Subject: Wall-hung vanity unit for our flat refurbishments

Hello,

We refurbish small bathrooms in rented flats and want our own wall-hung vanity unit: cabinet with drawers, washbasin and mixer tap, supplied complete. We expect to fit 4,000 a year. The look is light oak, a white basin and a matt black tap. Nothing may stick out from the fronts, because people squeeze past.

The space is at most 680 mm wide and 510 mm deep. The basin's rim goes at the usual 850 mm above the floor, with at least 300 mm free underneath for cleaning. The walls are solid masonry. The drain is already there, on the unit's centre line, 630 mm above the floor, for 32 mm pipe. The water valves have G3/8 outlets. The trap needs at least 50 mm of water seal.

People lean on basins: allow 500 N anywhere on the front edge, with 15 kg in every drawer and all of them open. Drawers must open at least 300 mm. Our fitters often work alone, so no single lift over 25 kg.

Mains pressure is usually 3 bar and can reach 10. We want 4.5 to 7 L/min from the tap, and a tap left running with the plug shut mustn't flood the flat. It is drinking water. The tap should be our own model, and its wearing parts must come out from above with ordinary hand tools. Everything lives with steam, splashes and drips.

We're aiming at 290 euros ex works, complete. You have the normal reach of a bathroom furniture firm: sheet metal, plastics, welding, foundry, machining, plating and painting, glass and stone, panel and solid-wood shops, potteries, and the catalogue suppliers.

Regards,
Purchasing, refurbishment department

# The design

**What the wall and the floor leave me**

The rim is at 850 and at least 300 must stay free below. I take a 450 high cabinet under a 40 thick basin edge, which puts the underside at 360. For width I choose the 600 cabinet size, with a 612 basin that overhangs 6 each side.

Depth follows from the drawers. A 350 ball runner opens 350, more than the 300 asked. A 400 runner would also fit: it makes the cabinet 505 deep, just inside the 510. But it buys travel nobody asked for, and puts the load further from the wall. With the 350 runner the chain is 18 of front, a 366 box and 71 for pipes behind it, or 455. The basin is 460 deep.

For loads I go above the brief: 600 N on the middle of the basin's front and 200 N in each drawer.

**Drawers around a drain**

The trap hangs in the middle of the upper drawer's space. A straight box that stops short of it would be only 122 long. A U-shaped box keeps about four fifths of the full floor, so I build that. The notch is 120 wide. The 62 trap cup has 29 each side and 39 in front, and the hose ends have about 13 each side. The notch is open at the rear, so the drawer leaves the trap without touching it. The lower box is plain; its top is 52 below the trap.

Bought steel-sided drawers are straight boxes, and two kits would press on the 290 euros. I make both boxes from 15 mm faced MDF, with 9 mm bottoms in grooves. They come off the same router as the cabinet.

Handles are ruled out. Push latches are extra bought pieces and work against a runner that pulls itself shut. I leave finger gaps instead: 40 above the upper front and 26 between the fronts. A rail set back behind each gap closes the view and leaves 17 for fingers. The fronts are 192 high. Their screws sit in 8 mm holes, so each front can be shifted 2 each way to even the gaps.

**The carcass**

Sides, bottom, rails and fronts are 18 mm moisture-resistant MDF with oak decor. Plywood would stand damp well too, but the price aim favours MDF. Edges that show or catch drips get 1 mm ABS band, and the rest are varnished. Panels are cut 1 under at each banded edge.

There is no back panel. Two front rails, two rear rails and the bottom stop racking, and the pipes stay reachable. Joints are glued 8 x 30 dowels. A dowel hole 12 deep leaves a third of the board.

The bowl's sloping underside passes close behind the top rail. A square upper edge would be little more than 2 from the ceramic, whose size scatters in firing. An 8 mm bevel opens that to about 7.

**Hanging it, alone**

The board comes to about 0.028 m³, or 21 kg at 750 kg/m³. The basin adds 16, the runners 2.2, the wall plate 1.3, and the tap, waste and fittings the rest: about 43 kg. That can't be one lift. So the bare cabinet, about 13 kg, goes up first, then the basin with its tap and waste, about 18 kg, then the drawers.

Screwing straight through a rail would mean holding the cabinet level while marking holes. I use two bought adjustable hangers, 100 kg each, hooked on one 554 wall plate. The plate is 10 shorter than the room between the sides, so the cabinet can slide 5 each way. Two 8 x 90 coach screws through the hanging rail then stop the hooks lifting out.

The moment about the lower rear edge is 600 N x 0.46 m, plus 400 N x 0.60 m for the full open drawers, plus 430 N x about 0.3 m: roughly 650 N·m. Over 0.42 m that pulls about 1.5 kN at the hooks. I estimate about 1 kN on an outer wall plug, still to be tested.

The drain pipe runs level from the trap into the wall at 632 above the floor. It passes through a half-round cut-out in the hanging rail's lower edge, with 12 clear above it.

**Basin and overflow**

The basin is one piece of glazed ceramic from a pottery, with standard holes: 35 for the tap and 46 for the waste. Fired ceramic has no close fits, so every joint gets rubber or silicone. It sits on the two sides on a silicone bed.

The overflow's 18 bore lies 35 below the brim. It passes 0.6 x 254 mm² x √(2 x 9.81 x 0.035) = about 7.6 L/min. The tap must therefore stay below that even at 10 bar. A plain aerator's flow rises with pressure, so I take a pressure-compensating one: 5.7 L/min, on which I allow ±10 %, 6.3 at most.

**A tap that opens from the top**

Two handles would need two valves. One lever on a standard 35 mm ceramic cartridge needs one, and any plumber can find a spare. The lever lifts 25° for flow and swings 50° each way for heat.

The body is cast brass CC770S, 44 across, with the spout in one piece. A spout brazed to a turned barrel would need a joint in full view. At 4,000 a year I choose a gravity die with sand cores. It needs a parting through the middle of the spout, draft, and stock on the machined seats.

To change the cartridge, the fitter pulls out a small cap, undoes the grub screw and lifts off the lever, then unscrews the shroud by its 36 mm flats. The ring nut's 30 mm hexagon then stands 5 above the rim. The lever's skirt runs 1.2 clear of the shroud, which leaves room for paint and play.

Lever and base ring are zinc die castings, painted black. Ring nut and shroud are turned brass. The overflow ring is moulded ABS, chromed. An M8 stud, a rubber gasket and a laser-cut steel horseshoe clamp the tap to the deck.

Runners, hangers, trap, waste, cartridge, aerator, hoses and fasteners are bought.

**Order of assembly**

Band the panels, and screw runners and hangers to the loose sides. Dowel the bottom and rails to one side and close with the other. Build the boxes round their bottoms, the upper one starting with its notch walls, then add rails and fronts. Assemble the tap on the bench, feed its hoses through the basin one after the other, and clamp it. Fit the waste and overflow ring. On site: wall plate, cabinet, coach screws, basin, trap, drawers.

**Check against the brief**

- Space: met, 612 x 460 at the basin.
- Rim 850, free height 300: met, 850 and 360.
- Nothing projecting from the fronts, and the look: met. The basin's edge above overhangs them by 5.
- Drain: met, 632, with the trap's sliding tube taking up the 2. A drain much below 600 would have to be moved.
- Valves: G3/8 met. The hoses end about 580 above the floor, so the valves' position must be agreed.
- Water seal: met, 55.
- Leaning load: missed so far. With 500 N at a corner and 15 kg in each drawer, one hanger carries about 900 N of its 980 downwards. It is also pulled forwards with about 1 kN, which that rating doesn't cover, so hangers and wall plugs are to be tested. Before release the hangers must give way to a heavier pair whose maker rates it for both pulls at once, which will cost more and may need another wall plate.
- Drawers: met, 350 of travel. Each runner pair carries about 20 kg of its 35.
- Single lift: met, about 18 kg by estimate.
- Flow: 5.1 to 6.3 L/min, allowing 10 % either side of the aerator's rating; to be tested over 3 to 10 bar.
- No flooding: 7.6 against 6.3 L/min on paper; to be tested. It falls short of the 15 L/min of EN 274, and the 18 bore sets that. Before release the bore must grow to about 26, with a larger ring, hole and duct to match.
- Drinking water: met with CC770S for the body, a drinking-water brass that resists dezincification. The commoner CC754S doesn't. Cartridge, hoses, seals and aerator are ordered with drinking-water approval.
- Wearing parts out from above with ordinary hand tools: met for the cartridge. Missed for the aerator, which unscrews from under the spout and needs its own key. Before release it must become one in a housing with spanner flats, which may need a larger boss; I ask the buyer whether taking it out downwards, over the bowl, will do.
- Steam and drips: banded and varnished edges; to be tested.
- 290 euros: not costed, so not shown; suppliers' prices and shop times have to be added up first. MDF boxes, no handles or latches, and catalogue fittings serve it.

The model still has the 100 kg hangers, the 18 overflow bore and the aerator that needs its own key.

Two weak spots remain. The cast web behind the aerator's seat is only about 1.2 thick at one place; more metal pushes the boss lower. The foundry must say what thickness it can cast soundly, and the boss must then move down to suit. The upper box's width is a chain of boards that must land in the runners' 12.7 to 13.2 a side, so they are cut to the measured board thickness.

design.py (build123d, millimetres) builds the pieces and their assembly, and ends with product, the parts list, where each made piece names the folder of its shop programs. Its other words: bodies: what moves as one, the first standing still; joins: how the copies of a body hold; joints: a tree, each at 0 in the pose drawn; holds_by: the pair that keeps a setting, or hand, or load; stops: copies that meet at the end of a range; order: each copy with the way it comes from, and how far; show: about six seconds of the product at work; stands: false if it is held, hung or bolted down; mounted: what a wall, door or bench holds; carries: the load of its use; yearly: how many are made in a year; spec: the ratings, loads, sizes and flows of such a product. Part 1 of 2:

FILE: design.py
"""Wall-hung vanity unit: a dowelled cabinet with two drawers, a ceramic basin, and a single-lever mixer. The wall is y = 0."""
import math
from functools import cache

from build123d import *


# Cabinet; heights count from its underside, which is hung 360 above the floor
# The board is moisture-resistant MDF with an oak decor. Edges that show from outside or lie open to drips are banded, the others varnished
# Edge band comes off a 22 x 1 coil, and is trimmed flush and bevelled after gluing; it is drawn and cut as trimmed
WIDTH, HEIGHT, BOARD, BAND = 600, 450, 18, 1
BAND_BEVEL = 0.5
DEPTH = 435
INSIDE, PANEL = WIDTH - 2 * BOARD, DEPTH - BAND
RAIL_H, SETBACK, RAIL_BEVEL = 70, 15, 8  # the bevel behind keeps the top rail clear of the bowl, whose firing scatters
RAILS = {"Top rail-1": (SETBACK - DEPTH, HEIGHT - RAIL_H), "Rail-1": (SETBACK - DEPTH, 165), "Rail-2": (-BOARD, 30), "Hanging rail-1": (-BOARD, 270)}  # face and lower edge
DOWEL, BOX_DOWEL, DOWEL_L = (8, 12, 20), (6, 10, 22), 30  # diameter, depth in a face, depth in an edge; length
GRID = 32  # cabinet makers' hole pitch
RAIL_DOWELS = [RAIL_H / 2 + k * GRID / 2 for k in (-1, 1)]
BOTTOM_DOWELS = [PANEL / 2 + k * GRID for k in (-5, -2, 2, 5)]
SIDE_DOWELS = [("Bottom-1", -y, BOARD / 2) for y in BOTTOM_DOWELS] + [(rail, y + BOARD / 2, low + z) for rail, (y, low) in RAILS.items() for z in RAIL_DOWELS]
PILOT, PILOT_DEEP, SCREW_HOLE, SCREW_HEAD = 2.8, 14, 4.5, 8  # for 4 mm chipboard screws

# Drawers, the lower one first
FRONT_H, FINGER_GAP = 192, 26
LEVELS = [0, FRONT_H + FINGER_GAP]
BUFFER_D, BUFFER_H, BUFFER_Z = 8, 2, 150
RUNNER_L, RUNNER_T, STEEL, BALL, BALL_Z = 350, 12.7, 1.2, 3.5, 7.6  # side-mounted ball runner 45 x 350
SIDE_ROOM = 13  # the runner springs to any room from 12.7 to 13.2
RUNNER_H = (45, 37.4, 29.8)  # its cabinet, middle and drawer rail
STROKE, WEB_Z, STOP_Y, STOP_W = RUNNER_L / 2, 3.4, 9, 5  # of each moving rail; the middle rail's web; the stop tabs
LATCH_PEG = (-STROKE - 46, 0, SIDE_ROOM)  # holds the release lever in the drawer rail
CABINET_HOLES, DRAWER_HOLES = (37, 165, 325), (35, 175, 315)  # from its front end
WALL, BOX_L, BOX_H, BOX_Z = 15, 366, 110, 28  # box: board, length, height, rise above the front's lower edge
BOX_IN = INSIDE - 2 * SIDE_ROOM - 2 * WALL
BOX_FRONT = -DEPTH - BUFFER_H
BOX_REAR, BOX_MID = BOX_FRONT + BOX_L, BOX_FRONT + BOX_L / 2
RUNNER_Y, RUNNER_Z = BOX_MID - RUNNER_L / 2, BOX_Z + BOX_H / 2
BOX_DOWELS, BOX_PILOT_DEEP = (31, 31 + 2 * GRID), 12
FLOOR, GROOVE_Z, GROOVE_W, GROOVE_DEEP, TONGUE = 9, 10, 9.5, 6, 5.5  # drawer bottoms
FLOOR_W, FLOOR_L = BOX_IN + 2 * TONGUE, BOX_L - 2 * WALL + 2 * TONGUE
NOTCH_W, NOTCH_Y, RELIEF = 120, -315, 10  # room for the trap; cutter relief in the bottom's corners
NOTCH_L, SHORT_BACK = BOX_REAR - NOTCH_Y + WALL, (BOX_IN - NOTCH_W) / 2 - WALL
FRONT_SCREWS = [(x, z) for x in (-200, 200) for z in (40, 88)]  # on the inner front
FRONT_HOLE, FRONT_HEAD = 8, 15  # wide holes under washer heads: a front can be set 2 each way

# Hangers
HANGER_Y, HANGER_Z, HANGER, HANGER_WEB = -70, 412, (100, 56, 22), 15  # middle of the case, its size, its thickness under a screw
HANGER_SCREWS = [(y, z) for y in (-38, 0, 38) for z in (-18, 18)]
HOOK_X, HOOK_Z, HOOK_T, HOOK_DROP = INSIDE / 2 - 15, 428, 5, 8
PLATE_W, PLATE_H, PLATE_T, PLATE_LIP = INSIDE - 10, 70, 4, 7  # one plate for both hooks: a side meets its end before a hook can leave it
PLATE_SCREWS, PLATE_SINK = [(x, -27) for x in (-264, -200, 200, 264)], 13  # from the middle of the lip
WALL_SCREW, WALL_HOLE, WALL_PLUG = 8, 9, (10, 60)
RAIL_SCREWS = [(x, RAIL_H / 2) for x in (-230, 230)]  # through the hanging rail, so that the hooks can't be lifted out
RAIL_HOLE, COACH_L, COACH_WASHER = 12, 90, (24, 8.4, 2)  # the masonry drill and the plug pass through once the cabinet hangs level

# Basin; heights count from its deck
BASIN_W, EDGE_H, UPSTAND_H, EDGE_R, UPSTAND_R = 612, 40, 15, 4, 9
BASIN_L, UPSTAND_T, DECK_T, LAND, CERAMIC = 460, 18, 14, 28, 12
DECK = HEIGHT + EDGE_H
SQUEEZE = 0.85  # flat rubber as fitted
RIM = (432, -434, -150, 30)  # the bowl's width, front, rear and corner radius at the deck
WELL, BOWL_DEEP, WELL_R = (340, -300, -174, 45), 105, 35  # the same at its floor
FALL = [((296, 84, 25), -BOWL_DEEP), ((70, 70, 33), -BOWL_DEEP - 3)]  # the floor falls from the first outline to the second, round the waste
OVERFLOW_Z, OVERFLOW_D, OVERFLOW_BORE, OVERFLOW_T = -35, 28, 18, 2
OVERFLOW_HOLE, OVERFLOW_L, DUCT_W, DUCT_H, DUCT_WALL = 22, 10, 30, 10, 7
OVERFLOW = Location((0, RIM[2] + (RIM[2] - WELL[2]) * OVERFLOW_Z / BOWL_DEEP, OVERFLOW_Z), (math.degrees(math.atan2(BOWL_DEEP, RIM[2] - WELL[2])), 0, 0))
TAP_Y, TAP_HOLE = -100, 35  # standard 35 mm tap hole
WASTE_Y, WASTE_HOLE, WASTE_SEAT, WASTE_BOSS = -245, 46, -111, -137  # standard 46 mm hole for a G1 1/4 waste
WASTE_D, WASTE_G, WASTE_TAIL, WASHER_T = 63, 41.9, 35, 2.5  # pop-up waste
WASTE_BORE, SLEEVE_D, CROSS_Z, CROSS_H, SLOT_W, SLOT_Z = 38, 42, -15, 6, 24, -8  # its sleeve has four slots at the level of the overflow's duct
PLUG_D, PLUG_LIP, PLUG_LIFT, PLUG_CLICK = 37.5, 38.8, 7, 2  # the plug's lip seals in the bore, so it can be pressed past shut to work the latch
TRAP_NUT, TRAP_H, TRAP_D, PIPE_D, TRAP_SEAL = 14, 140, 62, 32, 55  # bottle trap for 32 mm pipe
TRAP_Z = DECK + WASTE_BOSS - WASHER_T * SQUEEZE - WASTE_TAIL + TRAP_NUT  # its top, above the cabinet's underside
WEIR = 13 + TRAP_SEAL - TRAP_H  # the outlet's lowest level, from the trap's top
DRAIN_Z, DRAIN_IN = TRAP_Z + WEIR + PIPE_D / 2 - 2, 40  # the pipe runs level into the wall's drain, about 630 above the floor, so it can't siphon the trap
DRAIN_ROOM = 60  # half-round cut-out for the pipe in the hanging rail's lower edge

# Mixer; heights count from the deck
TAP_D, TAP_H, BODY_TOP, RING_D, RING_H, RING_R = 44, 162, 138, 50, 5, 1
FOOT_BORE, FOOT_DEEP, SPIGOT_D, SPIGOT_H = 37, 4, 36.7, 3  # the base ring's spigot centres the body
CENTRING_D, CENTRING_H, RING_BORE = 33.3, 6, 31  # and its collar centres the ring in the tap hole; an EN 817 shank, 33.5 at most when coated
BASE_SEAL, BASE_GROOVE = (40, 2.5), (40.5, 47, 2)  # O-ring on the deck: bore and cord; its groove: inside, outside, depth
FOOT_SEAL, FOOT_GROOVE = (39, 1.5), (39.2, 43.2, 1.15)  # the same under the body's foot
HOLLOW_D, CEILING = 35, 69  # cored room for the hose ends
SPOUT_W, SPOUT_R, SPOUT_Z, BOSS_D = 26, 3, 93.5, 21
SPOUT_T = 12
BOSS_Z = 89.5
REACH, RISE, CAST_DRAFT, WATERWAY, MOUTH_D, CAST_R = 105, 6, 2, (14, 6), 10, 1.5
SPOUT = Location((0, 0, SPOUT_Z), (-RISE, 0, 0))
NECK, NECK_END = (5.5, 7), -11  # the waterway is narrow where it passes between the inlets
AERATOR_D, AERATOR_L, AERATOR_CORE, AERATOR_SEAL = 16.5, 9, 15.1, 1.6  # hidden aerator M16.5 x 1
AERATOR_BORE, AERATOR_THREAD, AERATOR_DEEP = 15.5, 7.5, AERATOR_L + 1
SEAT, SEAT_D, CARTRIDGE_D, COLLAR_D, POST = 102, 35.3, 35, 26, 8  # standard 35 mm cartridge
SHOULDER_H, PIVOT_H, COLLAR_H, POST_L, TILT, SWING = 24, 30, 35, 27, 25, 50
SHOULDER, PIVOT = SEAT + SHOULDER_H, SEAT + PIVOT_H
POST_AT = Location((0, 0, PIVOT), (TILT / 2, 0, 0))  # the post leans forward by half its lift when the tap is shut
OUTLET, INLETS, PINS = (0, 8.75), [(-7.58, -4.38), (7.58, -4.38)], [(-11.2, 6.5), (11.2, 6.5)]  # the cartridge's floor, hot on the left
OUTLET_D, INLET_D, SEAL_BORE, MOUTH_DEEP, PIN_HOLE, PIN_DEEP = 6.5, 5, 7, 2, 4.2, 3.5
PORT_Z, PORT_FACE, PORT_D, PORT_THREAD, PORT_BORE, PORT_DEEP = CEILING + 1, 13.5, 10, 13, 9, 15  # hose ports M10 x 1
GLAND_D, GLAND_H, GLAND_LEAD = 11.4, 2.5, 12  # room for a hose's O-ring, with a 30 degree lead-in
HOSE_D, HOSE_BORE, HOSE_G, HOSE_TIP = 11, 5, 16.66, 10  # hose with a G3/8 nut
HOSE_KNEE, HOSE_X, HOSE_Z = -150, 33, -305  # where it bends and ends
STUD_Y, STUD_D, STUD_L, STUD_THREAD, STUD_BORE, STUD_DEEP = 10.5, 8, 120, 13, 6.8, 15.5  # M8
NUT_D, NUT_H, NUT_BORE = 38, 6.5, 26.5  # ring nut M38 x 1
CROWN_D, CROWN_H, HEX_AF, HEX_H = 33.5, 10.5, 30, 6  # its hexagon stands above the body's rim, for a 30 mm spanner
UNDERCUT_D, UNDERCUT_Z, UNDERCUT_W, LEAD_IN = 38.4, SHOULDER - 3, 2, 0.5  # its thread's relief in the body; chamfer into the cartridge's bore
RIM_H = BODY_TOP - PIVOT  # the shroud's heights count from the pivot
DOME_R, DOME_H, DOME_MOUTH = math.hypot(TAP_D / 2, RIM_H), 18, 27.5  # a ball zone from the body's rim: the lever's skirt overlaps it at any lift
SHROUD_LOW, SHROUD_RELIEF, SHROUD_BORE, SHROUD_CONE = 1, (36.6, 1.5), 34, (11.5, 16)  # its threaded end, and its room for the hexagon
FLATS_AF, FLATS_Z = 36, 10  # two flats under the skirt, to undo it by
CAP_D, CAP_BAND, CAP_STEP, SKIRT_Z, CAP_R = 46, 13, 0.2, 142, 2
SKIRT_IN, CAP_T, DIE_DRAFT = 42.5, 2.5, 1
SKIRT_GAP = 1.2  # over the dome and the body's rim: room for both coats and for the plays of cartridge, socket and thread
BLADE_W, BLADE_L, BLADE_TIP, BLADE_ROOT, BLADE_TAPER, BLADE_R = 20, 95, 4, 6, 65, 1
HUB, HUB_Y, HUB_Z, RIB_T, RIB_Z = (15, 15.2, 5), -3.9, 145.5, 3, 153  # the hub swings in the shroud's mouth; a rib ties it to the blade
HUB_BACK, HUB_BACK_END = 8.3, 23  # its back is milled to this radius about the post, so far along it, to clear that mouth at full lift
SOCKET, SOCKET_MOUTH, SOCKET_DRAFT, SOCKET_SLOT = POST + 0.2, 15, 1.5, 3  # its mouth counts along the post, from the pivot
SOCKET_W, SOCKET_CORE, SOCKET_CORNER = POST + 0.05, POST - 1.2, 3  # between its sides as milled and as cast; the cutter's place in its rear corners
GRUB_D, GRUB_L, GRUB_AT = 5, 4, POST_AT * Location((0, POST / 2, 18), (-90, 0, 0))  # M5, square to the post; short, to clear the shroud's mouth
GRUB_CAP_Z, GRUB_CAP_HOLE = 155.2, 6  # in line with the grub screw
SHOE_D, SHOE_T, SHOE_GAP, SHOE_Y, SHOE_HOLE, GASKET_T = 48, 4, 30, 2, 9, 2  # horseshoe washer and gasket
SHOE_ARM, SHOE_R = 19, 4
SHOE_Z = -DECK_T - GASKET_T * SQUEEZE - SHOE_T

UP, DOWN = (Align.CENTER, Align.CENTER, Align.MIN), (Align.CENTER, Align.CENTER, Align.MAX)
FLAT = (Align.CENTER, Align.MIN, Align.MAX)  # a board lies with its worked face on z = 0 and its lower edge on y = 0

SIDE_PILOTS = [(RUNNER_Y + y, level + RUNNER_Z) for level in LEVELS for y in CABINET_HOLES] + [(HANGER_Y + y, HANGER_Z + z) for y, z in HANGER_SCREWS]
FRONT_PILOTS = [(x, BOX_Z + z) for x, z in FRONT_SCREWS]
BOX_SIDE_DOWELS = [(s * (BOX_L - WALL) / 2, z) for s in (-1, 1) for z in BOX_DOWELS]
BOX_SIDE_PILOTS = [(x - RUNNER_L / 2, BOX_H / 2) for x in DRAWER_HOLES]
NOTCH_DOWELS = [((NOTCH_L - WALL) / 2, z) for z in BOX_DOWELS]


def turned(*profile):
    """A round piece from its half section: (diameter, z) corners."""
    with BuildPart() as piece:
        with BuildSketch(Plane.XZ):
            Polygon(*[(d / 2, z) for d, z in profile], align=None)
        revolve(axis=Axis.Z)
    return piece.part


def ring(outside, bore, low, high):
    return turned((bore, low), (outside, low), (outside, high), (bore, high))


# Cabinet
def cross_board(length, width, thick, places, dowel):
    """A board with dowel holes in both ends."""
    with BuildPart() as board:
        Box(length, width, thick, align=FLAT)
        with Locations(*[Location((s * length / 2, y, -thick / 2), (0, 90 * s, 0)) for s in (-1, 1) for y in places]):
            Hole(dowel[0] / 2, dowel[2])
    return board.part


def make_left_side():
    with BuildPart() as side:
        with Locations((-PANEL / 2, BAND)):
            Box(PANEL, HEIGHT - BAND, BOARD, align=FLAT)
        with Locations(*[(y, z) for _, y, z in SIDE_DOWELS]):
            Hole(DOWEL[0] / 2, DOWEL[1])
        with Locations(*SIDE_PILOTS):
            Hole(PILOT / 2, PILOT_DEEP)
    return side.part


def make_right_side():
    return mirror(make_left_side(), Plane.YZ)


def make_bottom():
    return cross_board(INSIDE, PANEL, BOARD, BOTTOM_DOWELS, DOWEL)


def make_top_rail():
    with BuildPart() as rail:
        add(cross_board(INSIDE, RAIL_H, BOARD, RAIL_DOWELS, DOWEL))
        chamfer(rail.faces().sort_by(Axis.Z)[-1].edges().sort_by(Axis.Y)[-1], RAIL_BEVEL)
    return rail.part


def make_rail():
    return cross_board(INSIDE, RAIL_H - BAND, BOARD, RAIL_DOWELS, DOWEL)


def make_hanging_rail():
    with BuildPart() as rail:
        add(make_rail())
        with Locations(*RAIL_SCREWS):
            Hole(RAIL_HOLE / 2)
        Hole(DRAIN_ROOM / 2)
    return rail.part


def edge_band(length, width=BOARD):
    with BuildPart() as band:
        Box(length, width, BAND, align=UP)
        chamfer(band.edges().filter_by(Axis.X).group_by(Axis.Z)[-1], BAND_BEVEL)
    return band.part


def make_side_band():
    return edge_band(HEIGHT)


def make_foot_band():
    return edge_band(PANEL)


def make_bottom_band():
    return edge_band(INSIDE)


# Drawers
def make_front():
    with BuildPart() as front:
        with Locations((0, BAND)):
            Box(WIDTH - 2 * BAND, FRONT_H - 2 * BAND, BOARD, align=FLAT)
        with Locations(*FRONT_PILOTS):
            Hole(PILOT / 2, PILOT_DEEP)
    return front.part


def make_long_band():
    return edge_band(WIDTH)


def make_short_band():
    return edge_band(FRONT_H - 2 * BAND)


def grooved(board):
    """A box wall with the groove for the drawer's bottom."""
    with BuildPart() as wall:
        add(board)
        with Locations((0, GROOVE_Z)):
            Box(WIDTH, GROOVE_W, GROOVE_DEEP, align=FLAT, mode=Mode.SUBTRACT)
    return wall.part


def make_box_side():
    with BuildPart() as side:
        Box(BOX_L, BOX_H - BAND, WALL, align=FLAT)
        with Locations(*BOX_SIDE_DOWELS):
            Hole(BOX_DOWEL[0] / 2, BOX_DOWEL[1])
        with Locations(*[(x, y, -WALL) for x, y in BOX_SIDE_PILOTS]):
            Hole(PILOT / 2, BOX_PILOT_DEEP)
    return grooved(side.part)


def make_box_back():
    return grooved(cross_board(BOX_IN, BOX_H - BAND, WALL, BOX_DOWELS, BOX_DOWEL))


def make_inner_front():
    with BuildPart() as front:
        add(make_box_back())
        with Locations(*FRONT_SCREWS):
            Hole(FRONT_HOLE / 2)
    return front.part


def make_short_back():
    return grooved(cross_board(SHORT_BACK, BOX_H - BAND, WALL, BOX_DOWELS, BOX_DOWEL))


def make_notch_front():
    return cross_board(NOTCH_W, BOX_H - BAND, WALL, BOX_DOWELS, BOX_DOWEL)


def make_right_notch_side():
    with BuildPart() as side:
        Box(NOTCH_L, BOX_H - BAND, WALL, align=FLAT)
        with Locations(*NOTCH_DOWELS, *[(-x, y, -WALL) for x, y in NOTCH_DOWELS]):
            Hole(BOX_DOWEL[0] / 2, BOX_DOWEL[1])
    return grooved(side.part)


def make_left_notch_side():
    return mirror(make_right_notch_side(), Plane.YZ)


def make_box_side_band():
    return edge_band(BOX_L, WALL)


def make_box_end_band():
    return edge_band(BOX_IN, WALL)


def make_short_back_band():
    return edge_band(SHORT_BACK, WALL)


def make_notch_side_band():
    return edge_band(NOTCH_L, WALL)


def make_notch_front_band():
    return edge_band(NOTCH_W, WALL)


def make_drawer_bottom():
    with BuildPart() as bottom:
        Box(FLOOR_W, FLOOR_L, FLOOR, align=DOWN)
    return bottom.part


def make_notched_bottom():
    width, front = NOTCH_W + 2 * (WALL - TONGUE), NOTCH_Y - WALL - BOX_MID
    with BuildPart() as bottom:
        add(make_drawer_bottom())
        with BuildSketch():
            with Locations((0, front)):
                Rectangle(width, NOTCH_L, align=(Align.CENTER, Align.MIN))
                SlotOverall(width + RELIEF, RELIEF, align=(Align.CENTER, Align.MIN))
        extrude(amount=-FLOOR, mode=Mode.SUBTRACT)
    return bottom.part


# Mixer
def tap_outside():
    """Barrel, spout and aerator boss, drafted both ways from the die's parting at x = 0."""
    length = REACH + SPOUT_W / 2
    with BuildPart() as spout:
        with BuildSketch(Plane.YZ):
            Rectangle(length, SPOUT_T, align=(Align.MAX, Align.CENTER))
        extrude(amount=SPOUT_W / 2, both=True, taper=CAST_DRAFT)
        fillet([e for e in spout.edges() if abs(e.center().X) > 1 and e.center().Y < -1], SPOUT_R)
    with BuildPart() as body:
        add(ring(TAP_D, 0, RING_H, BODY_TOP))
        add(SPOUT * spout.part)
        fillet([e for e in body.edges(Select.NEW) if e.center().Y < 0], CAST_R)
        with Locations((0, -REACH, BOSS_Z)):
            Cylinder(BOSS_D / 2, SPOUT_T, align=UP)
    return body.part


def tap_waterway():
    """The cored passage from the cartridge's outlet to the aerator."""
    rise = math.tan(math.radians(RISE))
    with BuildPart() as water:
        for (wide, high), start, end in ((WATERWAY, NECK_END, -REACH - MOUTH_D / 2 - 2.5), (NECK, OUTLET[1] + OUTLET_D / 2 + 2, NECK_END - 4)):
            with BuildSketch(Plane(SPOUT * Plane.XZ.location).offset(-start)):
                SlotOverall(max(wide, high), min(wide, high), rotation=90 * (high > wide))
            extrude(amount=start - end)
        fillet([e for k in (0, -1) for e in water.faces().sort_by(Axis.Y)[k].edges()], CAST_R)
        with Locations((*OUTLET, SPOUT_Z)):
            Cylinder(OUTLET_D / 2, SEAT + 2 - SPOUT_Z, align=UP)
        with Locations((0, -REACH, BOSS_Z)):
            Cylinder(MOUTH_D / 2, SPOUT_Z + REACH * rise - BOSS_Z, align=UP)
    return water.part


def hose_room():
    with BuildPart() as room:
        Cylinder(HOLLOW_D / 2, CEILING, align=UP)
        fillet(room.edges().group_by(Axis.Z)[-1], CAST_R)
    return room.part

def make_tap_body():
    with BuildPart() as body:
        add(tap_outside())
        add(hose_room(), mode=Mode.SUBTRACT)
        with Locations((0, 0, RING_H)):
            Hole(FOOT_BORE / 2, FOOT_DEEP)
        add(tap_waterway(), mode=Mode.SUBTRACT)
        add(turned((0, SEAT), (SEAT_D, SEAT), (SEAT_D, UNDERCUT_Z - LEAD_IN), (SEAT_D + 2 * LEAD_IN, UNDERCUT_Z), (UNDERCUT_D, UNDERCUT_Z), (UNDERCUT_D, UNDERCUT_Z + UNDERCUT_W),
                   (NUT_D, UNDERCUT_Z + UNDERCUT_W), (NUT_D, BODY_TOP - LEAD_IN / 2), (NUT_D + LEAD_IN, BODY_TOP), (0, BODY_TOP)), mode=Mode.SUBTRACT)
        with Locations(*[(*pin, SEAT) for pin in PINS]):
            Hole(PIN_HOLE / 2, PIN_DEEP)
        with Locations(*[(*port, SEAT) for port in (OUTLET, *INLETS)]):
            Hole(SEAL_BORE / 2, MOUTH_DEEP)
        with Locations(*[(*inlet, PORT_Z) for inlet in INLETS]):
            Hole(INLET_D / 2, SEAT - PORT_Z)
            Hole(PORT_BORE / 2, PORT_DEEP)
            Hole(PORT_D / 2, PORT_THREAD)
            Hole(GLAND_D / 2, GLAND_H)
            Cone(GLAND_LEAD / 2, 0, GLAND_LEAD / 2 / math.tan(math.radians(30)), align=UP, mode=Mode.SUBTRACT)
            Cylinder(PORT_FACE / 2, 2, align=DOWN, mode=Mode.SUBTRACT)
        with Locations((0, STUD_Y, CEILING)):
            Hole(STUD_BORE / 2, STUD_DEEP)
            Hole(STUD_D / 2, STUD_THREAD)
        with Locations((0, -REACH, BOSS_Z)):
            Hole(AERATOR_BORE / 2, AERATOR_DEEP)
            Hole(AERATOR_D / 2, AERATOR_THREAD)
    return body.part

def drafted(outside, bore, height):
    """A die-cast ring that stands on z = 0, or hangs from it, and thins toward its free end."""
    lean = 2 * abs(height) * math.tan(math.radians(DIE_DRAFT))
    return turned((bore, 0), (outside, 0), (outside - lean, height), (bore + 2 * lean, height))


def make_base_ring():
    with BuildPart() as base:
        add(drafted(RING_D, RING_BORE, RING_H))
        fillet(base.edges().group_by(Axis.Z)[-1].sort_by(SortBy.LENGTH)[-1], RING_R)
        add(drafted(SPIGOT_D, RING_BORE, RING_H + SPIGOT_H))
        add(drafted(CENTRING_D, RING_BORE, -CENTRING_H))
        fillet(base.edges().filter_by_position(Axis.Z, -0.01, 0.01).filter_by(GeomType.CIRCLE).sort_by(SortBy.RADIUS)[1], 0.3)
        add(drafted(BASE_GROOVE[1], BASE_GROOVE[0], BASE_GROOVE[2]), mode=Mode.SUBTRACT)
        add(Pos(0, 0, RING_H) * drafted(FOOT_GROOVE[1], FOOT_GROOVE[0], -FOOT_GROOVE[2]), mode=Mode.SUBTRACT)
        fillet([e for z in (BASE_GROOVE[2], RING_H - FOOT_GROOVE[2]) for e in base.edges().filter_by_position(Axis.Z, z - 0.01, z + 0.01).filter_by(GeomType.CIRCLE)], 0.3)
    return base.part


def make_ring_nut():
    with BuildPart() as nut:
        Cylinder(NUT_D / 2, NUT_H, align=UP)
        Cylinder(CROWN_D / 2, NUT_H + CROWN_H, align=UP)
        Hole(NUT_BORE / 2)
        with BuildSketch(Plane.XY.offset(NUT_H + CROWN_H)):
            Circle(NUT_D / 2)
            RegularPolygon(HEX_AF / 2, 6, major_radius=False, mode=Mode.SUBTRACT)
        extrude(amount=-HEX_H, mode=Mode.SUBTRACT)
    return nut.part


def make_shroud():
    """Screws into the body above the ring nut, and seats on its rim; its origin is the lever's pivot."""
    relief, wide = SHROUD_RELIEF
    with BuildPart() as shroud:
        with BuildSketch(Plane.XZ):
            Circle(DOME_R)
            with Locations((0, RIM_H)):
                Rectangle(DOME_R, DOME_H - RIM_H, align=(Align.MIN, Align.MIN), mode=Mode.INTERSECT)
        revolve(axis=Axis.Z)
        add(turned((0, SHROUD_LOW), (NUT_D, SHROUD_LOW), (NUT_D, RIM_H - wide), (relief, RIM_H - wide), (relief, RIM_H), (0, RIM_H)))
        add(turned((0, SHROUD_LOW), (SHROUD_BORE, SHROUD_LOW), (SHROUD_BORE, SHROUD_CONE[0]), (DOME_MOUTH, SHROUD_CONE[1]), (DOME_MOUTH, DOME_H), (0, DOME_H)), mode=Mode.SUBTRACT)
        with Locations((0, 0, FLATS_Z)), PolarLocations(FLATS_AF / 2, 2):
            Box(DOME_R, TAP_D, DOME_H, align=(Align.MIN, Align.CENTER, Align.MIN), mode=Mode.SUBTRACT)
    return shroud.part


def lever_casting():
    lean = 2 * math.tan(math.radians(DIE_DRAFT))
    step, under, roof = TAP_H - CAP_BAND, TAP_H - BLADE_ROOT, TAP_H - CAP_T
    skirt = CAP_D - lean * CAP_BAND - 2 * CAP_STEP
    with BuildPart() as hollow:  # what the die cores out round the hub and the rib
        add(turned((0, SKIRT_Z), (SKIRT_IN, SKIRT_Z), (SKIRT_IN - lean * (roof - SKIRT_Z), roof), (0, roof)))
        with Locations((0, 0, PIVOT)):
            Sphere(DOME_R + SKIRT_GAP)
        with BuildSketch(Plane.XY.offset(HUB_Z)):
            with Locations((0, HUB_Y)):
                RectangleRounded(*HUB)
        extrude(amount=TAP_H - HUB_Z, taper=-2 * DIE_DRAFT, mode=Mode.SUBTRACT)
        with BuildSketch(Plane.XY.offset(RIB_Z)):
            Rectangle(RIB_T, CAP_D, align=(Align.CENTER, Align.MAX))
        extrude(amount=TAP_H - RIB_Z, taper=-2 * DIE_DRAFT, mode=Mode.SUBTRACT)
        fillet(hollow.faces().sort_by(Axis.Z)[-1].edges(), 0.8)
    with BuildPart() as socket:  # the die leaves stock on its sides, and on its front face, which leans over
        with BuildSketch(Plane(POST_AT).offset(POST_L)):
            RectangleRounded(SOCKET_CORE, SOCKET, 0.3)
        extrude(amount=-POST_L, taper=-SOCKET_DRAFT)
        split(bisect_by=Plane(POST_AT * Location((0, -POST / 2, SOCKET_MOUTH), (-90 - TILT / 2 - DIE_DRAFT, 0, 0))))
    with BuildPart() as blade:
        with BuildSketch(Plane.XY.offset(TAP_H)) as top:
            Rectangle(BLADE_W, BLADE_L, align=(Align.CENTER, Align.MAX))
            fillet(top.vertices().group_by(Axis.Y)[0], BLADE_TIP)
        extrude(amount=-BLADE_ROOT, taper=DIE_DRAFT)
        with BuildSketch(Plane.YZ):
            Polygon((-BLADE_L, under), (BLADE_TAPER - BLADE_L, under), (-BLADE_L, TAP_H - BLADE_TIP), align=None)
        extrude(amount=BLADE_W, both=True, mode=Mode.SUBTRACT)
        lower = [e for e in blade.edges() if e.bounding_box().max.Z < TAP_H - CAP_R]
        fillet([e for e in lower if abs(e.center().X) > 1 or e.center().Y < 1 - BLADE_L], BLADE_R)
        fillet([e for e in blade.edges().group_by(Axis.Z)[-1] if e.center().Y < -1], CAP_R)
    with BuildPart() as lever:
        add(turned((0, TAP_H), (CAP_D, TAP_H), (CAP_D - lean * CAP_BAND, step), (skirt, step), (skirt - lean * (step - SKIRT_Z), SKIRT_Z), (0, SKIRT_Z)))
        fillet(lever.edges().group_by(Axis.Z)[-1], CAP_R)
        add(blade.part)
        add(hollow.part, mode=Mode.SUBTRACT)
        add(socket.part, mode=Mode.SUBTRACT)
    return lever.part


def make_lever():
    with BuildPart() as lever:
        add(lever_casting())
        with BuildSketch(Plane(POST_AT).offset(POST_L)):  # milled: the face on which the grub screw presses the post, and the sides that keep the lever upright
            with Locations((0, (SOCKET_SLOT - POST) / 2)):
                SlotOverall(SOCKET + SOCKET_SLOT, SOCKET_SLOT)
            Rectangle(SOCKET_W, 2 * SOCKET_CORNER)
            with Locations((-SOCKET_CORNER, SOCKET_CORNER), (SOCKET_CORNER, SOCKET_CORNER)):
                Circle(SOCKET_SLOT / 2)
        extrude(amount=-POST_L, mode=Mode.SUBTRACT)
        with BuildSketch(Plane(POST_AT).offset(HUB_BACK_END)):
            with BuildLine(mode=Mode.PRIVATE) as back:
                CenterArc((0, 0), HUB_BACK + SOCKET_SLOT / 2, 0, 180)
            SlotArc(back.edge(), SOCKET_SLOT)
        extrude(amount=-HUB_BACK_END, mode=Mode.SUBTRACT)
        with Locations(Location((0, CAP_D / 2, GRUB_CAP_Z), (-90, 0, 0))):
            Hole(GRUB_CAP_HOLE / 2, 2 * CAP_T)
        with Locations(GRUB_AT):
            Cylinder(GRUB_D / 2, GRUB_L + 2, align=UP, mode=Mode.SUBTRACT)
    return lever.part


def horseshoe(thick):
    with BuildPart() as shoe:
        with BuildSketch() as outline:
            Circle(SHOE_D / 2)
            Rectangle(SHOE_D, SHOE_ARM, align=(Align.CENTER, Align.MAX))
            with Locations((0, SHOE_Y)):
                RectangleRounded(SHOE_GAP, SHOE_D, SHOE_R, align=(Align.CENTER, Align.MAX), mode=Mode.SUBTRACT)
            fillet(outline.vertices().group_by(Axis.Y)[0], SHOE_R)
            with Locations((0, STUD_Y)):
                Circle(SHOE_HOLE / 2, mode=Mode.SUBTRACT)
        extrude(amount=thick)
    return shoe.part


def make_horseshoe_washer():
    return horseshoe(SHOE_T)


def make_gasket():
    """Cushions the ceramic under the washer; the base O-ring is what seals the tap hole."""
    return horseshoe(GASKET_T)


def make_overflow_ring():
    lean, sleeve = 2 * math.tan(math.radians(DIE_DRAFT)), OVERFLOW_HOLE - 1  # room for silicone
    with BuildPart() as trim:
        add(turned((OVERFLOW_BORE, OVERFLOW_T), (OVERFLOW_D - lean * OVERFLOW_T, OVERFLOW_T), (OVERFLOW_D, 0), (sleeve, 0),
                   (sleeve - lean * OVERFLOW_L, -OVERFLOW_L), (OVERFLOW_BORE + lean * (OVERFLOW_L + OVERFLOW_T), -OVERFLOW_L)))
        fillet(trim.edges().filter_by(GeomType.CIRCLE).filter_by_position(Axis.Z, -0.1, 0.1).sort_by(SortBy.RADIUS)[0], 0.5)
        fillet(trim.edges().group_by(Axis.Z)[-1].sort_by(SortBy.LENGTH)[-1], 1.5)
    return trim.part


# Bought: the basin, from a pottery
def bowl(grow):
    """The bowl's hollow, or a skin that stands so far outside it."""
    with BuildPart() as room:
        for (width, front, rear, r), z, g in ((RIM, 0, grow), (WELL, -BOWL_DEEP - grow, 0.6 * grow)):
            with BuildSketch(Plane.XY.offset(z)):
                with Locations((0, (front + rear) / 2)):
                    RectangleRounded(width + 2 * g, rear - front + 2 * g, r + g)
        loft(ruled=True)
        fillet(room.edges().group_by(Axis.Z)[0], WELL_R + 0.6 * grow)
    return room.part


def overflow_duct(wall):
    with BuildPart() as duct:
        add(bowl(CERAMIC + DUCT_H + wall))
        with Locations((0, WASTE_Y, OVERFLOW_Z + OVERFLOW_D / 2 + wall)):
            Box(DUCT_W + 2 * wall, BASIN_L, 2 * BOWL_DEEP, align=FLAT, mode=Mode.INTERSECT)
        add(bowl(CERAMIC - wall), mode=Mode.SUBTRACT)
    return duct.part


def make_basin():
    with BuildPart() as basin:
        with BuildSketch(Plane.YZ):
            Polygon((0, -EDGE_H), (0, UPSTAND_H), (-UPSTAND_T, UPSTAND_H), (-UPSTAND_T, 0), (-BASIN_L, 0), (-BASIN_L, -EDGE_H), align=None)
        extrude(amount=BASIN_W / 2, both=True)
        fillet(basin.edges().filter_by(Axis.Y).group_by(Axis.Z)[-1], UPSTAND_R)
        fillet([e for e in basin.edges() if e.center().Y < -1 and (e.center().Z < 1 or e.center().Y < 1 - UPSTAND_T)], EDGE_R)
        with Locations((0, -BASIN_L / 2, -DECK_T)):
            Box(BASIN_W - 2 * LAND, BASIN_L - 2 * LAND, EDGE_H, align=DOWN, mode=Mode.SUBTRACT)
        add(bowl(CERAMIC))
        add(overflow_duct(DUCT_WALL))
        with Locations((0, WASTE_Y, WASTE_BOSS)):
            Cylinder(WASTE_D / 2 + DUCT_WALL, WASTE_SEAT - WASTE_BOSS, align=UP)
        add(bowl(0), mode=Mode.SUBTRACT)
        fillet(basin.faces().filter_by(Plane.XY).sort_by(Axis.Z)[-2].inner_wires()[0].edges(), EDGE_R)
        add(overflow_duct(0), mode=Mode.SUBTRACT)
        for size, z in FALL:
            with BuildSketch(Plane.XY.offset(z)):
                with Locations((0, WASTE_Y)):
                    RectangleRounded(*size)
        loft(ruled=True, mode=Mode.SUBTRACT)
        with Locations((0, WASTE_Y, -BOWL_DEEP)):
            CounterBoreHole(WASTE_HOLE / 2, WASTE_D / 2 + 1, -WASTE_SEAT - BOWL_DEEP, -WASTE_BOSS - BOWL_DEEP)
        with Locations((0, TAP_Y)):
            Hole(TAP_HOLE / 2, DECK_T)
        with Locations(OVERFLOW):
            Hole(OVERFLOW_HOLE / 2, CERAMIC + DUCT_H / 2)
    return basin.part


def spider(shell, z, hole):
    """A waste's shell with the cross that holds the bolt."""
    with BuildPart() as waste:
        add(shell)
        with Locations((0, 0, z)):
            for turn in -45, 45:
                Box(WASTE_BORE + 1, 3, CROSS_H, rotation=(0, 0, turn), align=DOWN)
            Cylinder(7, CROSS_H, align=DOWN)
        Hole(hole / 2)
    return waste.part


def make_waste_flange():
    end = CROSS_Z - CROSS_H
    with BuildPart() as shell:
        add(turned((WASTE_BORE, 0), (WASTE_BORE + 3, 1.4), (WASTE_D, 1.4), (WASTE_D, 0), (SLEEVE_D, 0), (SLEEVE_D, end), (WASTE_BORE, end)))
        with Locations((0, 0, SLOT_Z)), PolarLocations(0, 2, angular_range=180):
            Box(WASTE_D, SLOT_W, SLOT_Z - end, align=DOWN, mode=Mode.SUBTRACT)
    return spider(shell.part, CROSS_Z, 6.6)


def make_waste_outlet():
    return spider(turned((36, 0), (WASTE_D, 0), (WASTE_D, -4), (44, -4), (44, -18), (WASTE_G, -18), (WASTE_G, -WASTE_TAIL), (36, -WASTE_TAIL)), -4, 6)


def make_waste_washer():
    return ring(WASTE_D - 1, SLEEVE_D, 0, WASHER_T)


def make_waste_bolt():
    return turned((0, 1), (13, 1), (13, CROSS_Z), (6, CROSS_Z), (6, -52), (0, -52))  # its head holds the plug's latch and spring


def make_plug():
    roof = 1 + PLUG_LIFT + PLUG_CLICK
    return turned((0, 12), (26, 11.5), (PLUG_D, 10), (PLUG_D, 8), (26, 8), (26, 5), (32, 5), (32, 4), (18, 4), (18, -5), (13.2, -5), (13.2, roof), (0, roof))


def make_plug_seal():
    return turned((26, 5), (31, 5), (31, 5.5), (PLUG_LIP, 5.7), (PLUG_LIP, 6.7), (31, 7), (31, 8), (26, 8))


def make_trap():
    with BuildPart() as trap:
        add(turned((0, -TRAP_H), (TRAP_D, -TRAP_H), (TRAP_D, -34), (PIPE_D, -30), (PIPE_D, -20), (52, -20), (52, 0), (0, 0)))
        for d, mode in (PIPE_D, Mode.ADD), (PIPE_D - 4, Mode.SUBTRACT):
            with BuildSketch(Plane.XZ):
                with Locations((0, DRAIN_Z - TRAP_Z)):
                    Circle(d / 2)
            extrude(amount=WASTE_Y - DRAIN_IN, mode=mode)
        add(ring(TRAP_D - 5, 0, 3 - TRAP_H, -36), mode=Mode.SUBTRACT)
        add(ring(PIPE_D, 0, WEIR - TRAP_SEAL, -30))  # dip tube
        Hole(PIPE_D / 2 - 2, TRAP_SEAL - WEIR)
        Hole(WASTE_G / 2, TRAP_NUT)
    return trap.part


# Bought: the mixer's cartridge, aerator and hoses
def make_cartridge():
    with BuildPart() as body:
        add(turned((0, 0), (CARTRIDGE_D, 0), (CARTRIDGE_D, SHOULDER_H), (COLLAR_D, SHOULDER_H), (COLLAR_D, COLLAR_H), (0, COLLAR_H)))
        chamfer(body.edges().group_by(Axis.Z)[-1], 0.6)
        add(ring(CARTRIDGE_D, CARTRIDGE_D - 1.6, 7.2, 8.4), mode=Mode.SUBTRACT)
        with Locations((0, 0, COLLAR_H)):
            Hole(11.2, 9)
        with Locations(OUTLET, *INLETS):
            Hole(SEAL_BORE / 2, 4)
            Hole(SEAL_BORE / 2 + 1.5, 2)
        with Locations(*PINS):
            Cylinder(2, 3, align=DOWN)
    return body.part


def make_port_seals():
    """Drawn free: they stand 0.8 out of the cartridge until the ring nut presses them, and are placed in the middle of their room."""
    with BuildPart() as seals:
        with Locations(OUTLET, *INLETS):
            add(ring(SEAL_BORE + 2.84, SEAL_BORE, -0.8, 1.95))
    return seals.part


def make_carrier():
    with BuildPart() as carrier:
        add(ring(22.2, 0, PIVOT_H - 3.9, PIVOT_H + 4.7))
        with Locations((0, 0, PIVOT_H)):
            Box(POST + 0.2, POST + 3, 20, mode=Mode.SUBTRACT)
            Cylinder(1.55, 20, rotation=(0, 90, 0), mode=Mode.SUBTRACT)
    return carrier.part


def make_post():
    with BuildPart() as post:
        with Locations((0, 0, PIVOT_H + POST_L)):
            Box(POST, POST, POST_L + 2.5, align=DOWN)
        chamfer(post.edges().group_by(Axis.Z)[-1], 0.7)
        with Locations((0, 0, PIVOT_H)):
            Cylinder(1.5, 19.6, rotation=(0, 90, 0))
    return post.part


def make_aerator():
    with BuildPart() as aerator:
        add(turned((0, 0), (AERATOR_D, 0), (AERATOR_D, 5), (AERATOR_CORE, 5), (AERATOR_CORE, AERATOR_L), (11.1, AERATOR_L), (11.1, AERATOR_L - 1), (0, AERATOR_L - 1)))
        with PolarLocations(AERATOR_D / 2 - 0.8, 8):  # notches for its key
            Box(2.4, 2, 3, mode=Mode.SUBTRACT)
        with PolarLocations(3, 6):  # sieve and honeycomb as plain holes
            Hole(1.1)
        Hole(1.1)
    return aerator.part


def make_aerator_seal():
    return ring(AERATOR_CORE, 11.5, AERATOR_L, AERATOR_L + AERATOR_SEAL)


def make_hose():
    """Hangs from its M10 x 1 end, and splays toward +x to the G3/8 nut."""
    with BuildLine(Plane.XZ) as path:
        FilletPolyline((0, -25), (0, HOSE_KNEE), (HOSE_X, HOSE_Z + 25), (HOSE_X, HOSE_Z), radius=80)
    with BuildPart() as hose:
        with BuildSketch(Plane.XY.offset(-25)):
            Circle(HOSE_D / 2)
            Circle(HOSE_BORE / 2, mode=Mode.SUBTRACT)
        sweep(path=path.line)
        add(turned((HOSE_BORE, HOSE_TIP), (PORT_D, HOSE_TIP), (PORT_D, GLAND_H), (PORT_BORE, GLAND_H), (PORT_BORE, 0), (13, 0), (13, -25), (HOSE_BORE, -25)))
        with Locations((HOSE_X, 0, HOSE_Z)):
            add(turned((HOSE_BORE, 0), (13, 0), (13, -20), (20, -20), (20, -33), (HOSE_G, -33), (HOSE_G, -24), (HOSE_BORE, -24)))
    return hose.part


def o_ring(bore, cord):
    return Torus((bore + cord) / 2, cord / 2)


def make_grub_cap():
    """Its four barbed fingers wedge behind the lever's wall."""
    with BuildPart() as cap:
        add(turned((0, 1.5), (8.5, 1.2), (8.5, 0), (5.9, 0), (5.9, -0.4), (6.52, -3.1), (4.9, -7), (3.92, -7), (3.92, 0), (0, 0)))
        with Locations((0, 0, -0.8)), PolarLocations(3, 4):
            Box(3, 1.16, 7, align=DOWN, mode=Mode.SUBTRACT)
    return cap.part


# Bought: furniture fittings and fasteners
def runner_rail(height, web, lip, lap, length):
    """A channel whose edges turn in over the balls; it runs back from x = 0."""
    low, deep = min(web, lip), abs(lip - web)
    with BuildPart() as rail:
        with BuildSketch(Plane.YZ):
            with Locations((0, low + deep / 2)):
                Rectangle(height, deep)
                Rectangle(height - 2 * STEEL, deep - 2 * STEEL, mode=Mode.SUBTRACT)
            with Locations((0, lip)):
                Rectangle(height - 2 * STEEL - 2 * lap, 3 * STEEL, mode=Mode.SUBTRACT)
        extrude(amount=-length)
    return rail.part


def ball_rows(k, x):
    return Locations(*[Location((x, s * (RUNNER_H[k] + RUNNER_H[k + 1] - 2 * STEEL) / 4, BALL_Z), (0, 90, 0)) for s in (-1, 1)])

def make_cabinet_rail():
    with BuildPart() as rail:
        add(runner_rail(RUNNER_H[0], 0, RUNNER_T - 1.8, 1.5, RUNNER_L))
        with ball_rows(0, -RUNNER_L / 2):
            Cylinder(BALL / 2 + 0.05, RUNNER_L, mode=Mode.SUBTRACT)
        with Locations((STEEL / 2 - RUNNER_L, 0)):
            Box(STEEL, RUNNER_H[0] / 3, RUNNER_T - 3, align=UP)
        with Locations((-STEEL / 2, STOP_Y)):
            Box(STEEL, STOP_W, WEB_Z - 0.2, align=UP)  # stops the middle rail
        with Locations(*[(-x, 0) for x in CABINET_HOLES]):
            Hole(SCREW_HOLE / 2)
    return rail.part


def make_middle_rail():
    with BuildPart() as rail:
        add(runner_rail(RUNNER_H[1], WEB_Z, RUNNER_T - 1.4, 1.5, RUNNER_L - 3))
        with Locations((-STROKE - 1.5 * STEEL, STOP_Y, WEB_Z)):
            Box(STEEL, STOP_W, 2, align=DOWN)
        with Locations((-STEEL / 2, STOP_Y, WEB_Z)):
            Box(STEEL, STOP_W, 6, align=UP)  # stops the release lever
        with Locations(*[(-x, 0) for x in CABINET_HOLES]):
            Hole(5)
        for k, at in enumerate((0.74, 0.26)):
            with ball_rows(k, -at * RUNNER_L):
                Cylinder(BALL / 2, 0.44 * RUNNER_L)  # caged balls as bars
    return rail.part


def make_drawer_rail():
    with BuildPart() as rail:
        add(runner_rail(RUNNER_H[2], SIDE_ROOM, 5.2, 0, RUNNER_L - 3))
        with ball_rows(1, -RUNNER_L / 2):
            Cylinder(BALL / 2 + 0.05, RUNNER_L, mode=Mode.SUBTRACT)
        with Locations(*[(-x, 0) for x in DRAWER_HOLES], LATCH_PEG):
            Hole(SCREW_HOLE / 2)
    return rail.part

def make_release_lever():
    """A springy finger in the drawer rail: it rides past the middle rail's tab going in, and butts on it coming out."""
    tip = -STROKE - STEEL
    with BuildPart() as finger:
        with BuildSketch(Plane.XY.offset(SIDE_ROOM - STEEL)):
            Polygon((tip, STOP_Y - 1.5), (tip, STOP_Y), (LATCH_PEG[0], 0.75), (LATCH_PEG[0], -0.75), align=None)
        extrude(amount=-5)
        with Locations(LATCH_PEG):
            Cylinder(SCREW_HOLE / 2 + 0.02, STEEL + 1.5, align=DOWN)
    return finger.part


def make_left_hanger():
    with BuildPart() as case:
        Box(*HANGER, align=UP)
        fillet(case.edges().filter_by(Axis.Z), 4)
        with Locations(*[(x, y, HANGER[2]) for x, y in HANGER_SCREWS]):
            Hole(SCREW_HOLE / 2)
            Hole(SCREW_HEAD / 2 + 0.5, HANGER[2] - HANGER_WEB)
        with Locations(*[(x, y, HANGER_WEB) for x, y in HANGER_SCREWS]):
            Cone(SCREW_HOLE / 2, SCREW_HEAD / 2, (SCREW_HEAD - SCREW_HOLE) / 2, align=DOWN, mode=Mode.SUBTRACT)
        with Locations(*[Location((-HANGER[0] / 2, y, HANGER[2] / 2), (0, -90, 0)) for y in (-10, 10)]):
            Cylinder(5, 3, align=UP)  # heads of the height and depth screws
    return case.part


def make_right_hanger():
    return mirror(make_left_hanger(), Plane.YZ)


def make_hook():
    root = HANGER_Y + HANGER[0] / 2
    with BuildPart() as hook:
        with BuildSketch(Plane.YZ):
            Polygon((root, -6), (-PLATE_LIP - PLATE_T - 3, 0), (-PLATE_LIP, 0), (-PLATE_LIP, -HOOK_DROP), (-0.5, -HOOK_DROP), (-0.5, 12), (root, 12), align=None)
        extrude(amount=HOOK_T / 2, both=True)
    return hook.part


def make_wall_plate():
    lip, t, knee = PLATE_LIP, PLATE_T, -HOOK_DROP - 1
    with BuildPart() as plate:
        with BuildSketch(Plane.YZ):
            Polygon((0, -PLATE_H), (0, knee - lip), (-lip, knee), (-lip, 0), (-lip - t, 0), (-lip - t, knee - 0.4 * t), (-t, knee - lip - 0.4 * t), (-t, -PLATE_H), align=None)
        extrude(amount=PLATE_W / 2, both=True)
        with Locations(*[Location((x, -t, z), (90, 0, 0)) for x, z in PLATE_SCREWS]):
            CounterSinkHole(WALL_HOLE / 2, PLATE_SINK / 2, counter_sink_angle=90)
    return plate.part


def make_wall_plug():
    return ring(WALL_PLUG[0], 6, -WALL_PLUG[1], 0)


def make_coach_screw():
    with BuildPart() as screw:
        with BuildSketch():
            RegularPolygon(6.5, 6, major_radius=False)
        extrude(amount=5.5)
        add(turned((0, 0), (WALL_SCREW, 0), (WALL_SCREW, 10 - COACH_L), (0.6, -COACH_L), (0, -COACH_L)))
    return screw.part


def make_coach_washer():
    return ring(*COACH_WASHER[:2], 0, COACH_WASHER[2])


def make_front_screw():
    return turned((0, 3), (6, 3), (8, 1.2), (FRONT_HEAD, 1), (FRONT_HEAD, 0), (4, 0), (4, -23), (0.3, -28), (0, -28))


@cache
def dowel(d):
    with BuildPart() as pin:
        with BuildSketch():
            Circle(d / 2)
            with PolarLocations(d / 2, 2 * d, start_angle=90 / d):
                Circle(0.4, mode=Mode.SUBTRACT)  # glue flutes
        extrude(amount=DOWEL_L / 2, both=True)
        add(turned((0, -DOWEL_L / 2), (d - 2, -DOWEL_L / 2), (d + 2, 2 - DOWEL_L / 2), (d + 2, DOWEL_L / 2 - 2), (d - 2, DOWEL_L / 2), (0, DOWEL_L / 2)), mode=Mode.INTERSECT)
    return pin.part


def wood_screw(d, length):
    return turned((0, 0), (2 * d, 0), (d, -d / 2), (d, 1.2 * d - length), (0.3, -length), (0, -length))


def make_buffer():
    return turned((0, 0), (BUFFER_D, 0), (BUFFER_D - 1.3, -BUFFER_H), (0, -BUFFER_H))


def make_stud_nut():
    with BuildPart() as nut:
        with BuildSketch():
            RegularPolygon(6.5, 6, major_radius=False)
        extrude(amount=8)
        add(turned((0, 0), (17.9, 0), (17.9, 1.2), (13, 2.3), (0, 2.3)))  # the flange's teeth are left off
        Hole(STUD_D / 2)
    return nut.part


# Places; s is -1 on the left and 1 on the right
def upright(x, y, z, turn):
    """A board on its edge; its worked face looks to the front, then turns to the right."""
    return Location((x, y, z), (0, 0, turn)) * Rot(90, 0, 0)


def on_top(board, height, thick):
    """An edge band on the upper edge of an upright board."""
    return board * Location((0, height - BAND, -thick / 2), (-90, 0, 0))


def dowel_at(x, y, z, way, size):
    """A dowel in a joint at x, whose edge board lies that way."""
    return Location((x + way * (DOWEL_L / 2 - size[1] + 1), y, z), (0, 90, 0))


SIDES = {-1: "Left", 1: "Right"}
basin_at, tap_at, waste_at = Location((0, 0, DECK)), Location((0, TAP_Y, DECK)), Location((0, WASTE_Y, DECK))
flange_at, outlet_at = waste_at * Pos(0, 0, WASTE_SEAT + WASHER_T * SQUEEZE), waste_at * Pos(0, 0, WASTE_BOSS - WASHER_T * SQUEEZE)
fronts = [upright(0, BOX_FRONT, z, 180) for z in LEVELS]
inner_fronts = [upright(0, BOX_FRONT + WALL, z + BOX_Z, 180) for z in LEVELS]
runners = [upright(s * INSIDE / 2, RUNNER_Y, z + RUNNER_Z, -90 * s) * Rot(0, 0, 90 - 90 * s) for z in LEVELS for s in SIDES]
hangers = {s: upright(s * INSIDE / 2, HANGER_Y, HANGER_Z, -90 * s) for s in SIDES}
rails = [upright(0, y + BOARD, z, 180) for y, z in RAILS.values()]
plate_holes = [upright(x, 0, HOOK_Z + z, 0) for x, z in PLATE_SCREWS]
rail_holes = [upright(x, 0, RAILS["Hanging rail-1"][1] + z, 0) for x, z in RAIL_SCREWS]
aerator_at = tap_at * Pos(0, -REACH, BOSS_Z + AERATOR_DEEP - AERATOR_L - AERATOR_SEAL * SQUEEZE)
hoses = [tap_at * Location((x, y, PORT_Z), (0, 0, 180 * (x < 0))) for x, y in INLETS]
head = STEEL + (SCREW_HEAD - SCREW_HOLE) / 2  # a screw's top, above the back of a runner's rail
upper_z = LEVELS[1] + BOX_Z
box_sides = [upright(s * BOX_IN / 2, BOX_MID, z + BOX_Z, -90 * s) for z in LEVELS for s in SIDES]
box_back, notch_front = upright(0, BOX_REAR - WALL, BOX_Z, 0), upright(0, NOTCH_Y - WALL, upper_z, 0)
short_backs = [upright(s * (BOX_IN - SHORT_BACK) / 2, BOX_REAR - WALL, upper_z, 0) for s in SIDES]
notch_sides = [upright(s * (NOTCH_W / 2 + WALL), BOX_REAR - NOTCH_L / 2, upper_z, 90 * s) for s in SIDES]

# Dowel joints: the board with the hole in its face, the board with the hole in its edge, the dowel's place
cabinet_joints = [(f"{SIDES[s]} side-1", board, dowel_at(s * INSIDE / 2, y, z, -s, DOWEL)) for s in SIDES for board, y, z in SIDE_DOWELS]
box_joints = []
for k, s in enumerate(SIDES, 1):
    corners = [(f"Box side-{k}", "Inner front-1", BOX_IN / 2, BOX_FRONT + WALL / 2, BOX_Z, -s),
               (f"Box side-{k}", "Box back-1", BOX_IN / 2, BOX_REAR - WALL / 2, BOX_Z, -s),
               (f"Box side-{k + 2}", "Inner front-2", BOX_IN / 2, BOX_FRONT + WALL / 2, upper_z, -s),
               (f"Box side-{k + 2}", f"Short back-{k}", BOX_IN / 2, BOX_REAR - WALL / 2, upper_z, -s),
               (f"{SIDES[s]} notch side-1", f"Short back-{k}", NOTCH_W / 2 + WALL, BOX_REAR - WALL / 2, upper_z, s),
               (f"{SIDES[s]} notch side-1", "Notch front-1", NOTCH_W / 2, NOTCH_Y - WALL / 2, upper_z, -s)]
    box_joints += [(face, edge, dowel_at(s * x, y, low + z, way, BOX_DOWEL)) for face, edge, x, y, low, way in corners for z in BOX_DOWELS]

if __name__ == "__main__":
    assembly = Compound(children=[
        upright(-INSIDE / 2, 0, 0, 90) * make_left_side(),  # Left side-1
        upright(INSIDE / 2, 0, 0, -90) * make_right_side(),  # Right side-1
        Location((0, -PANEL, BOARD)) * make_bottom(),  # Bottom-1
        rails[0] * make_top_rail(),  # Top rail-1
        *[at * make_rail() for at in rails[1:3]],  # Rail
        rails[3] * make_hanging_rail(),  # Hanging rail-1
        *[on_top(at, RAIL_H, BOARD) * make_bottom_band() for at in rails[1:]],  # Rail band
        *[at * dowel(DOWEL[0]) for _, _, at in cabinet_joints],  # Dowel
        *[upright(s * (WIDTH - BOARD) / 2, -PANEL, HEIGHT / 2, 0) * Rot(0, 0, 90) * make_side_band() for s in SIDES],  # Side band
        *[Location((s * (WIDTH - BOARD) / 2, -PANEL / 2, BAND), (180, 0, 90)) * make_foot_band() for s in SIDES],  # Foot band
        upright(0, -PANEL, BOARD / 2, 0) * make_bottom_band(),  # Bottom band-1
        hangers[-1] * make_left_hanger(),  # Left hanger-1
        hangers[1] * make_right_hanger(),  # Right hanger-1
        *[Location((s * HOOK_X, 0, HOOK_Z)) * make_hook() for s in SIDES],  # Hook
        *[hangers[s] * Pos(-s * x, y, HANGER_WEB) * wood_screw(4, 28) for s in SIDES for x, y in HANGER_SCREWS],  # Hanger screw
        Location((0, 0, HOOK_Z)) * make_wall_plate(),  # Wall plate-1
        *[at * make_wall_plug() for at in plate_holes + rail_holes],  # Wall plug
        *[at * Pos(0, 0, PLATE_T + WALL_SCREW - PLATE_SINK / 2) * wood_screw(WALL_SCREW, 80) for at in plate_holes],  # Wall screw
        *[at * Pos(0, 0, BOARD) * make_coach_washer() for at in rail_holes],  # Coach washer
        *[at * Pos(0, 0, BOARD + COACH_WASHER[2]) * make_coach_screw() for at in rail_holes],  # Coach screw
        *[at * make_cabinet_rail() for at in runners],  # Cabinet rail
        *[at * make_middle_rail() for at in runners],  # Middle rail
        *[at * make_drawer_rail() for at in runners],  # Drawer rail
        *[at * make_release_lever() for at in runners],  # Release lever
        *[at * Pos(-x, 0, head) * wood_screw(4, 16) for at in runners for x in CABINET_HOLES],  # Runner screw
        *[at * Location((-x, 0, SIDE_ROOM - head), (180, 0, 0)) * wood_screw(4, 14) for at in runners for x in DRAWER_HOLES],  # Box screw
        *[at * make_front() for at in fronts],  # Front
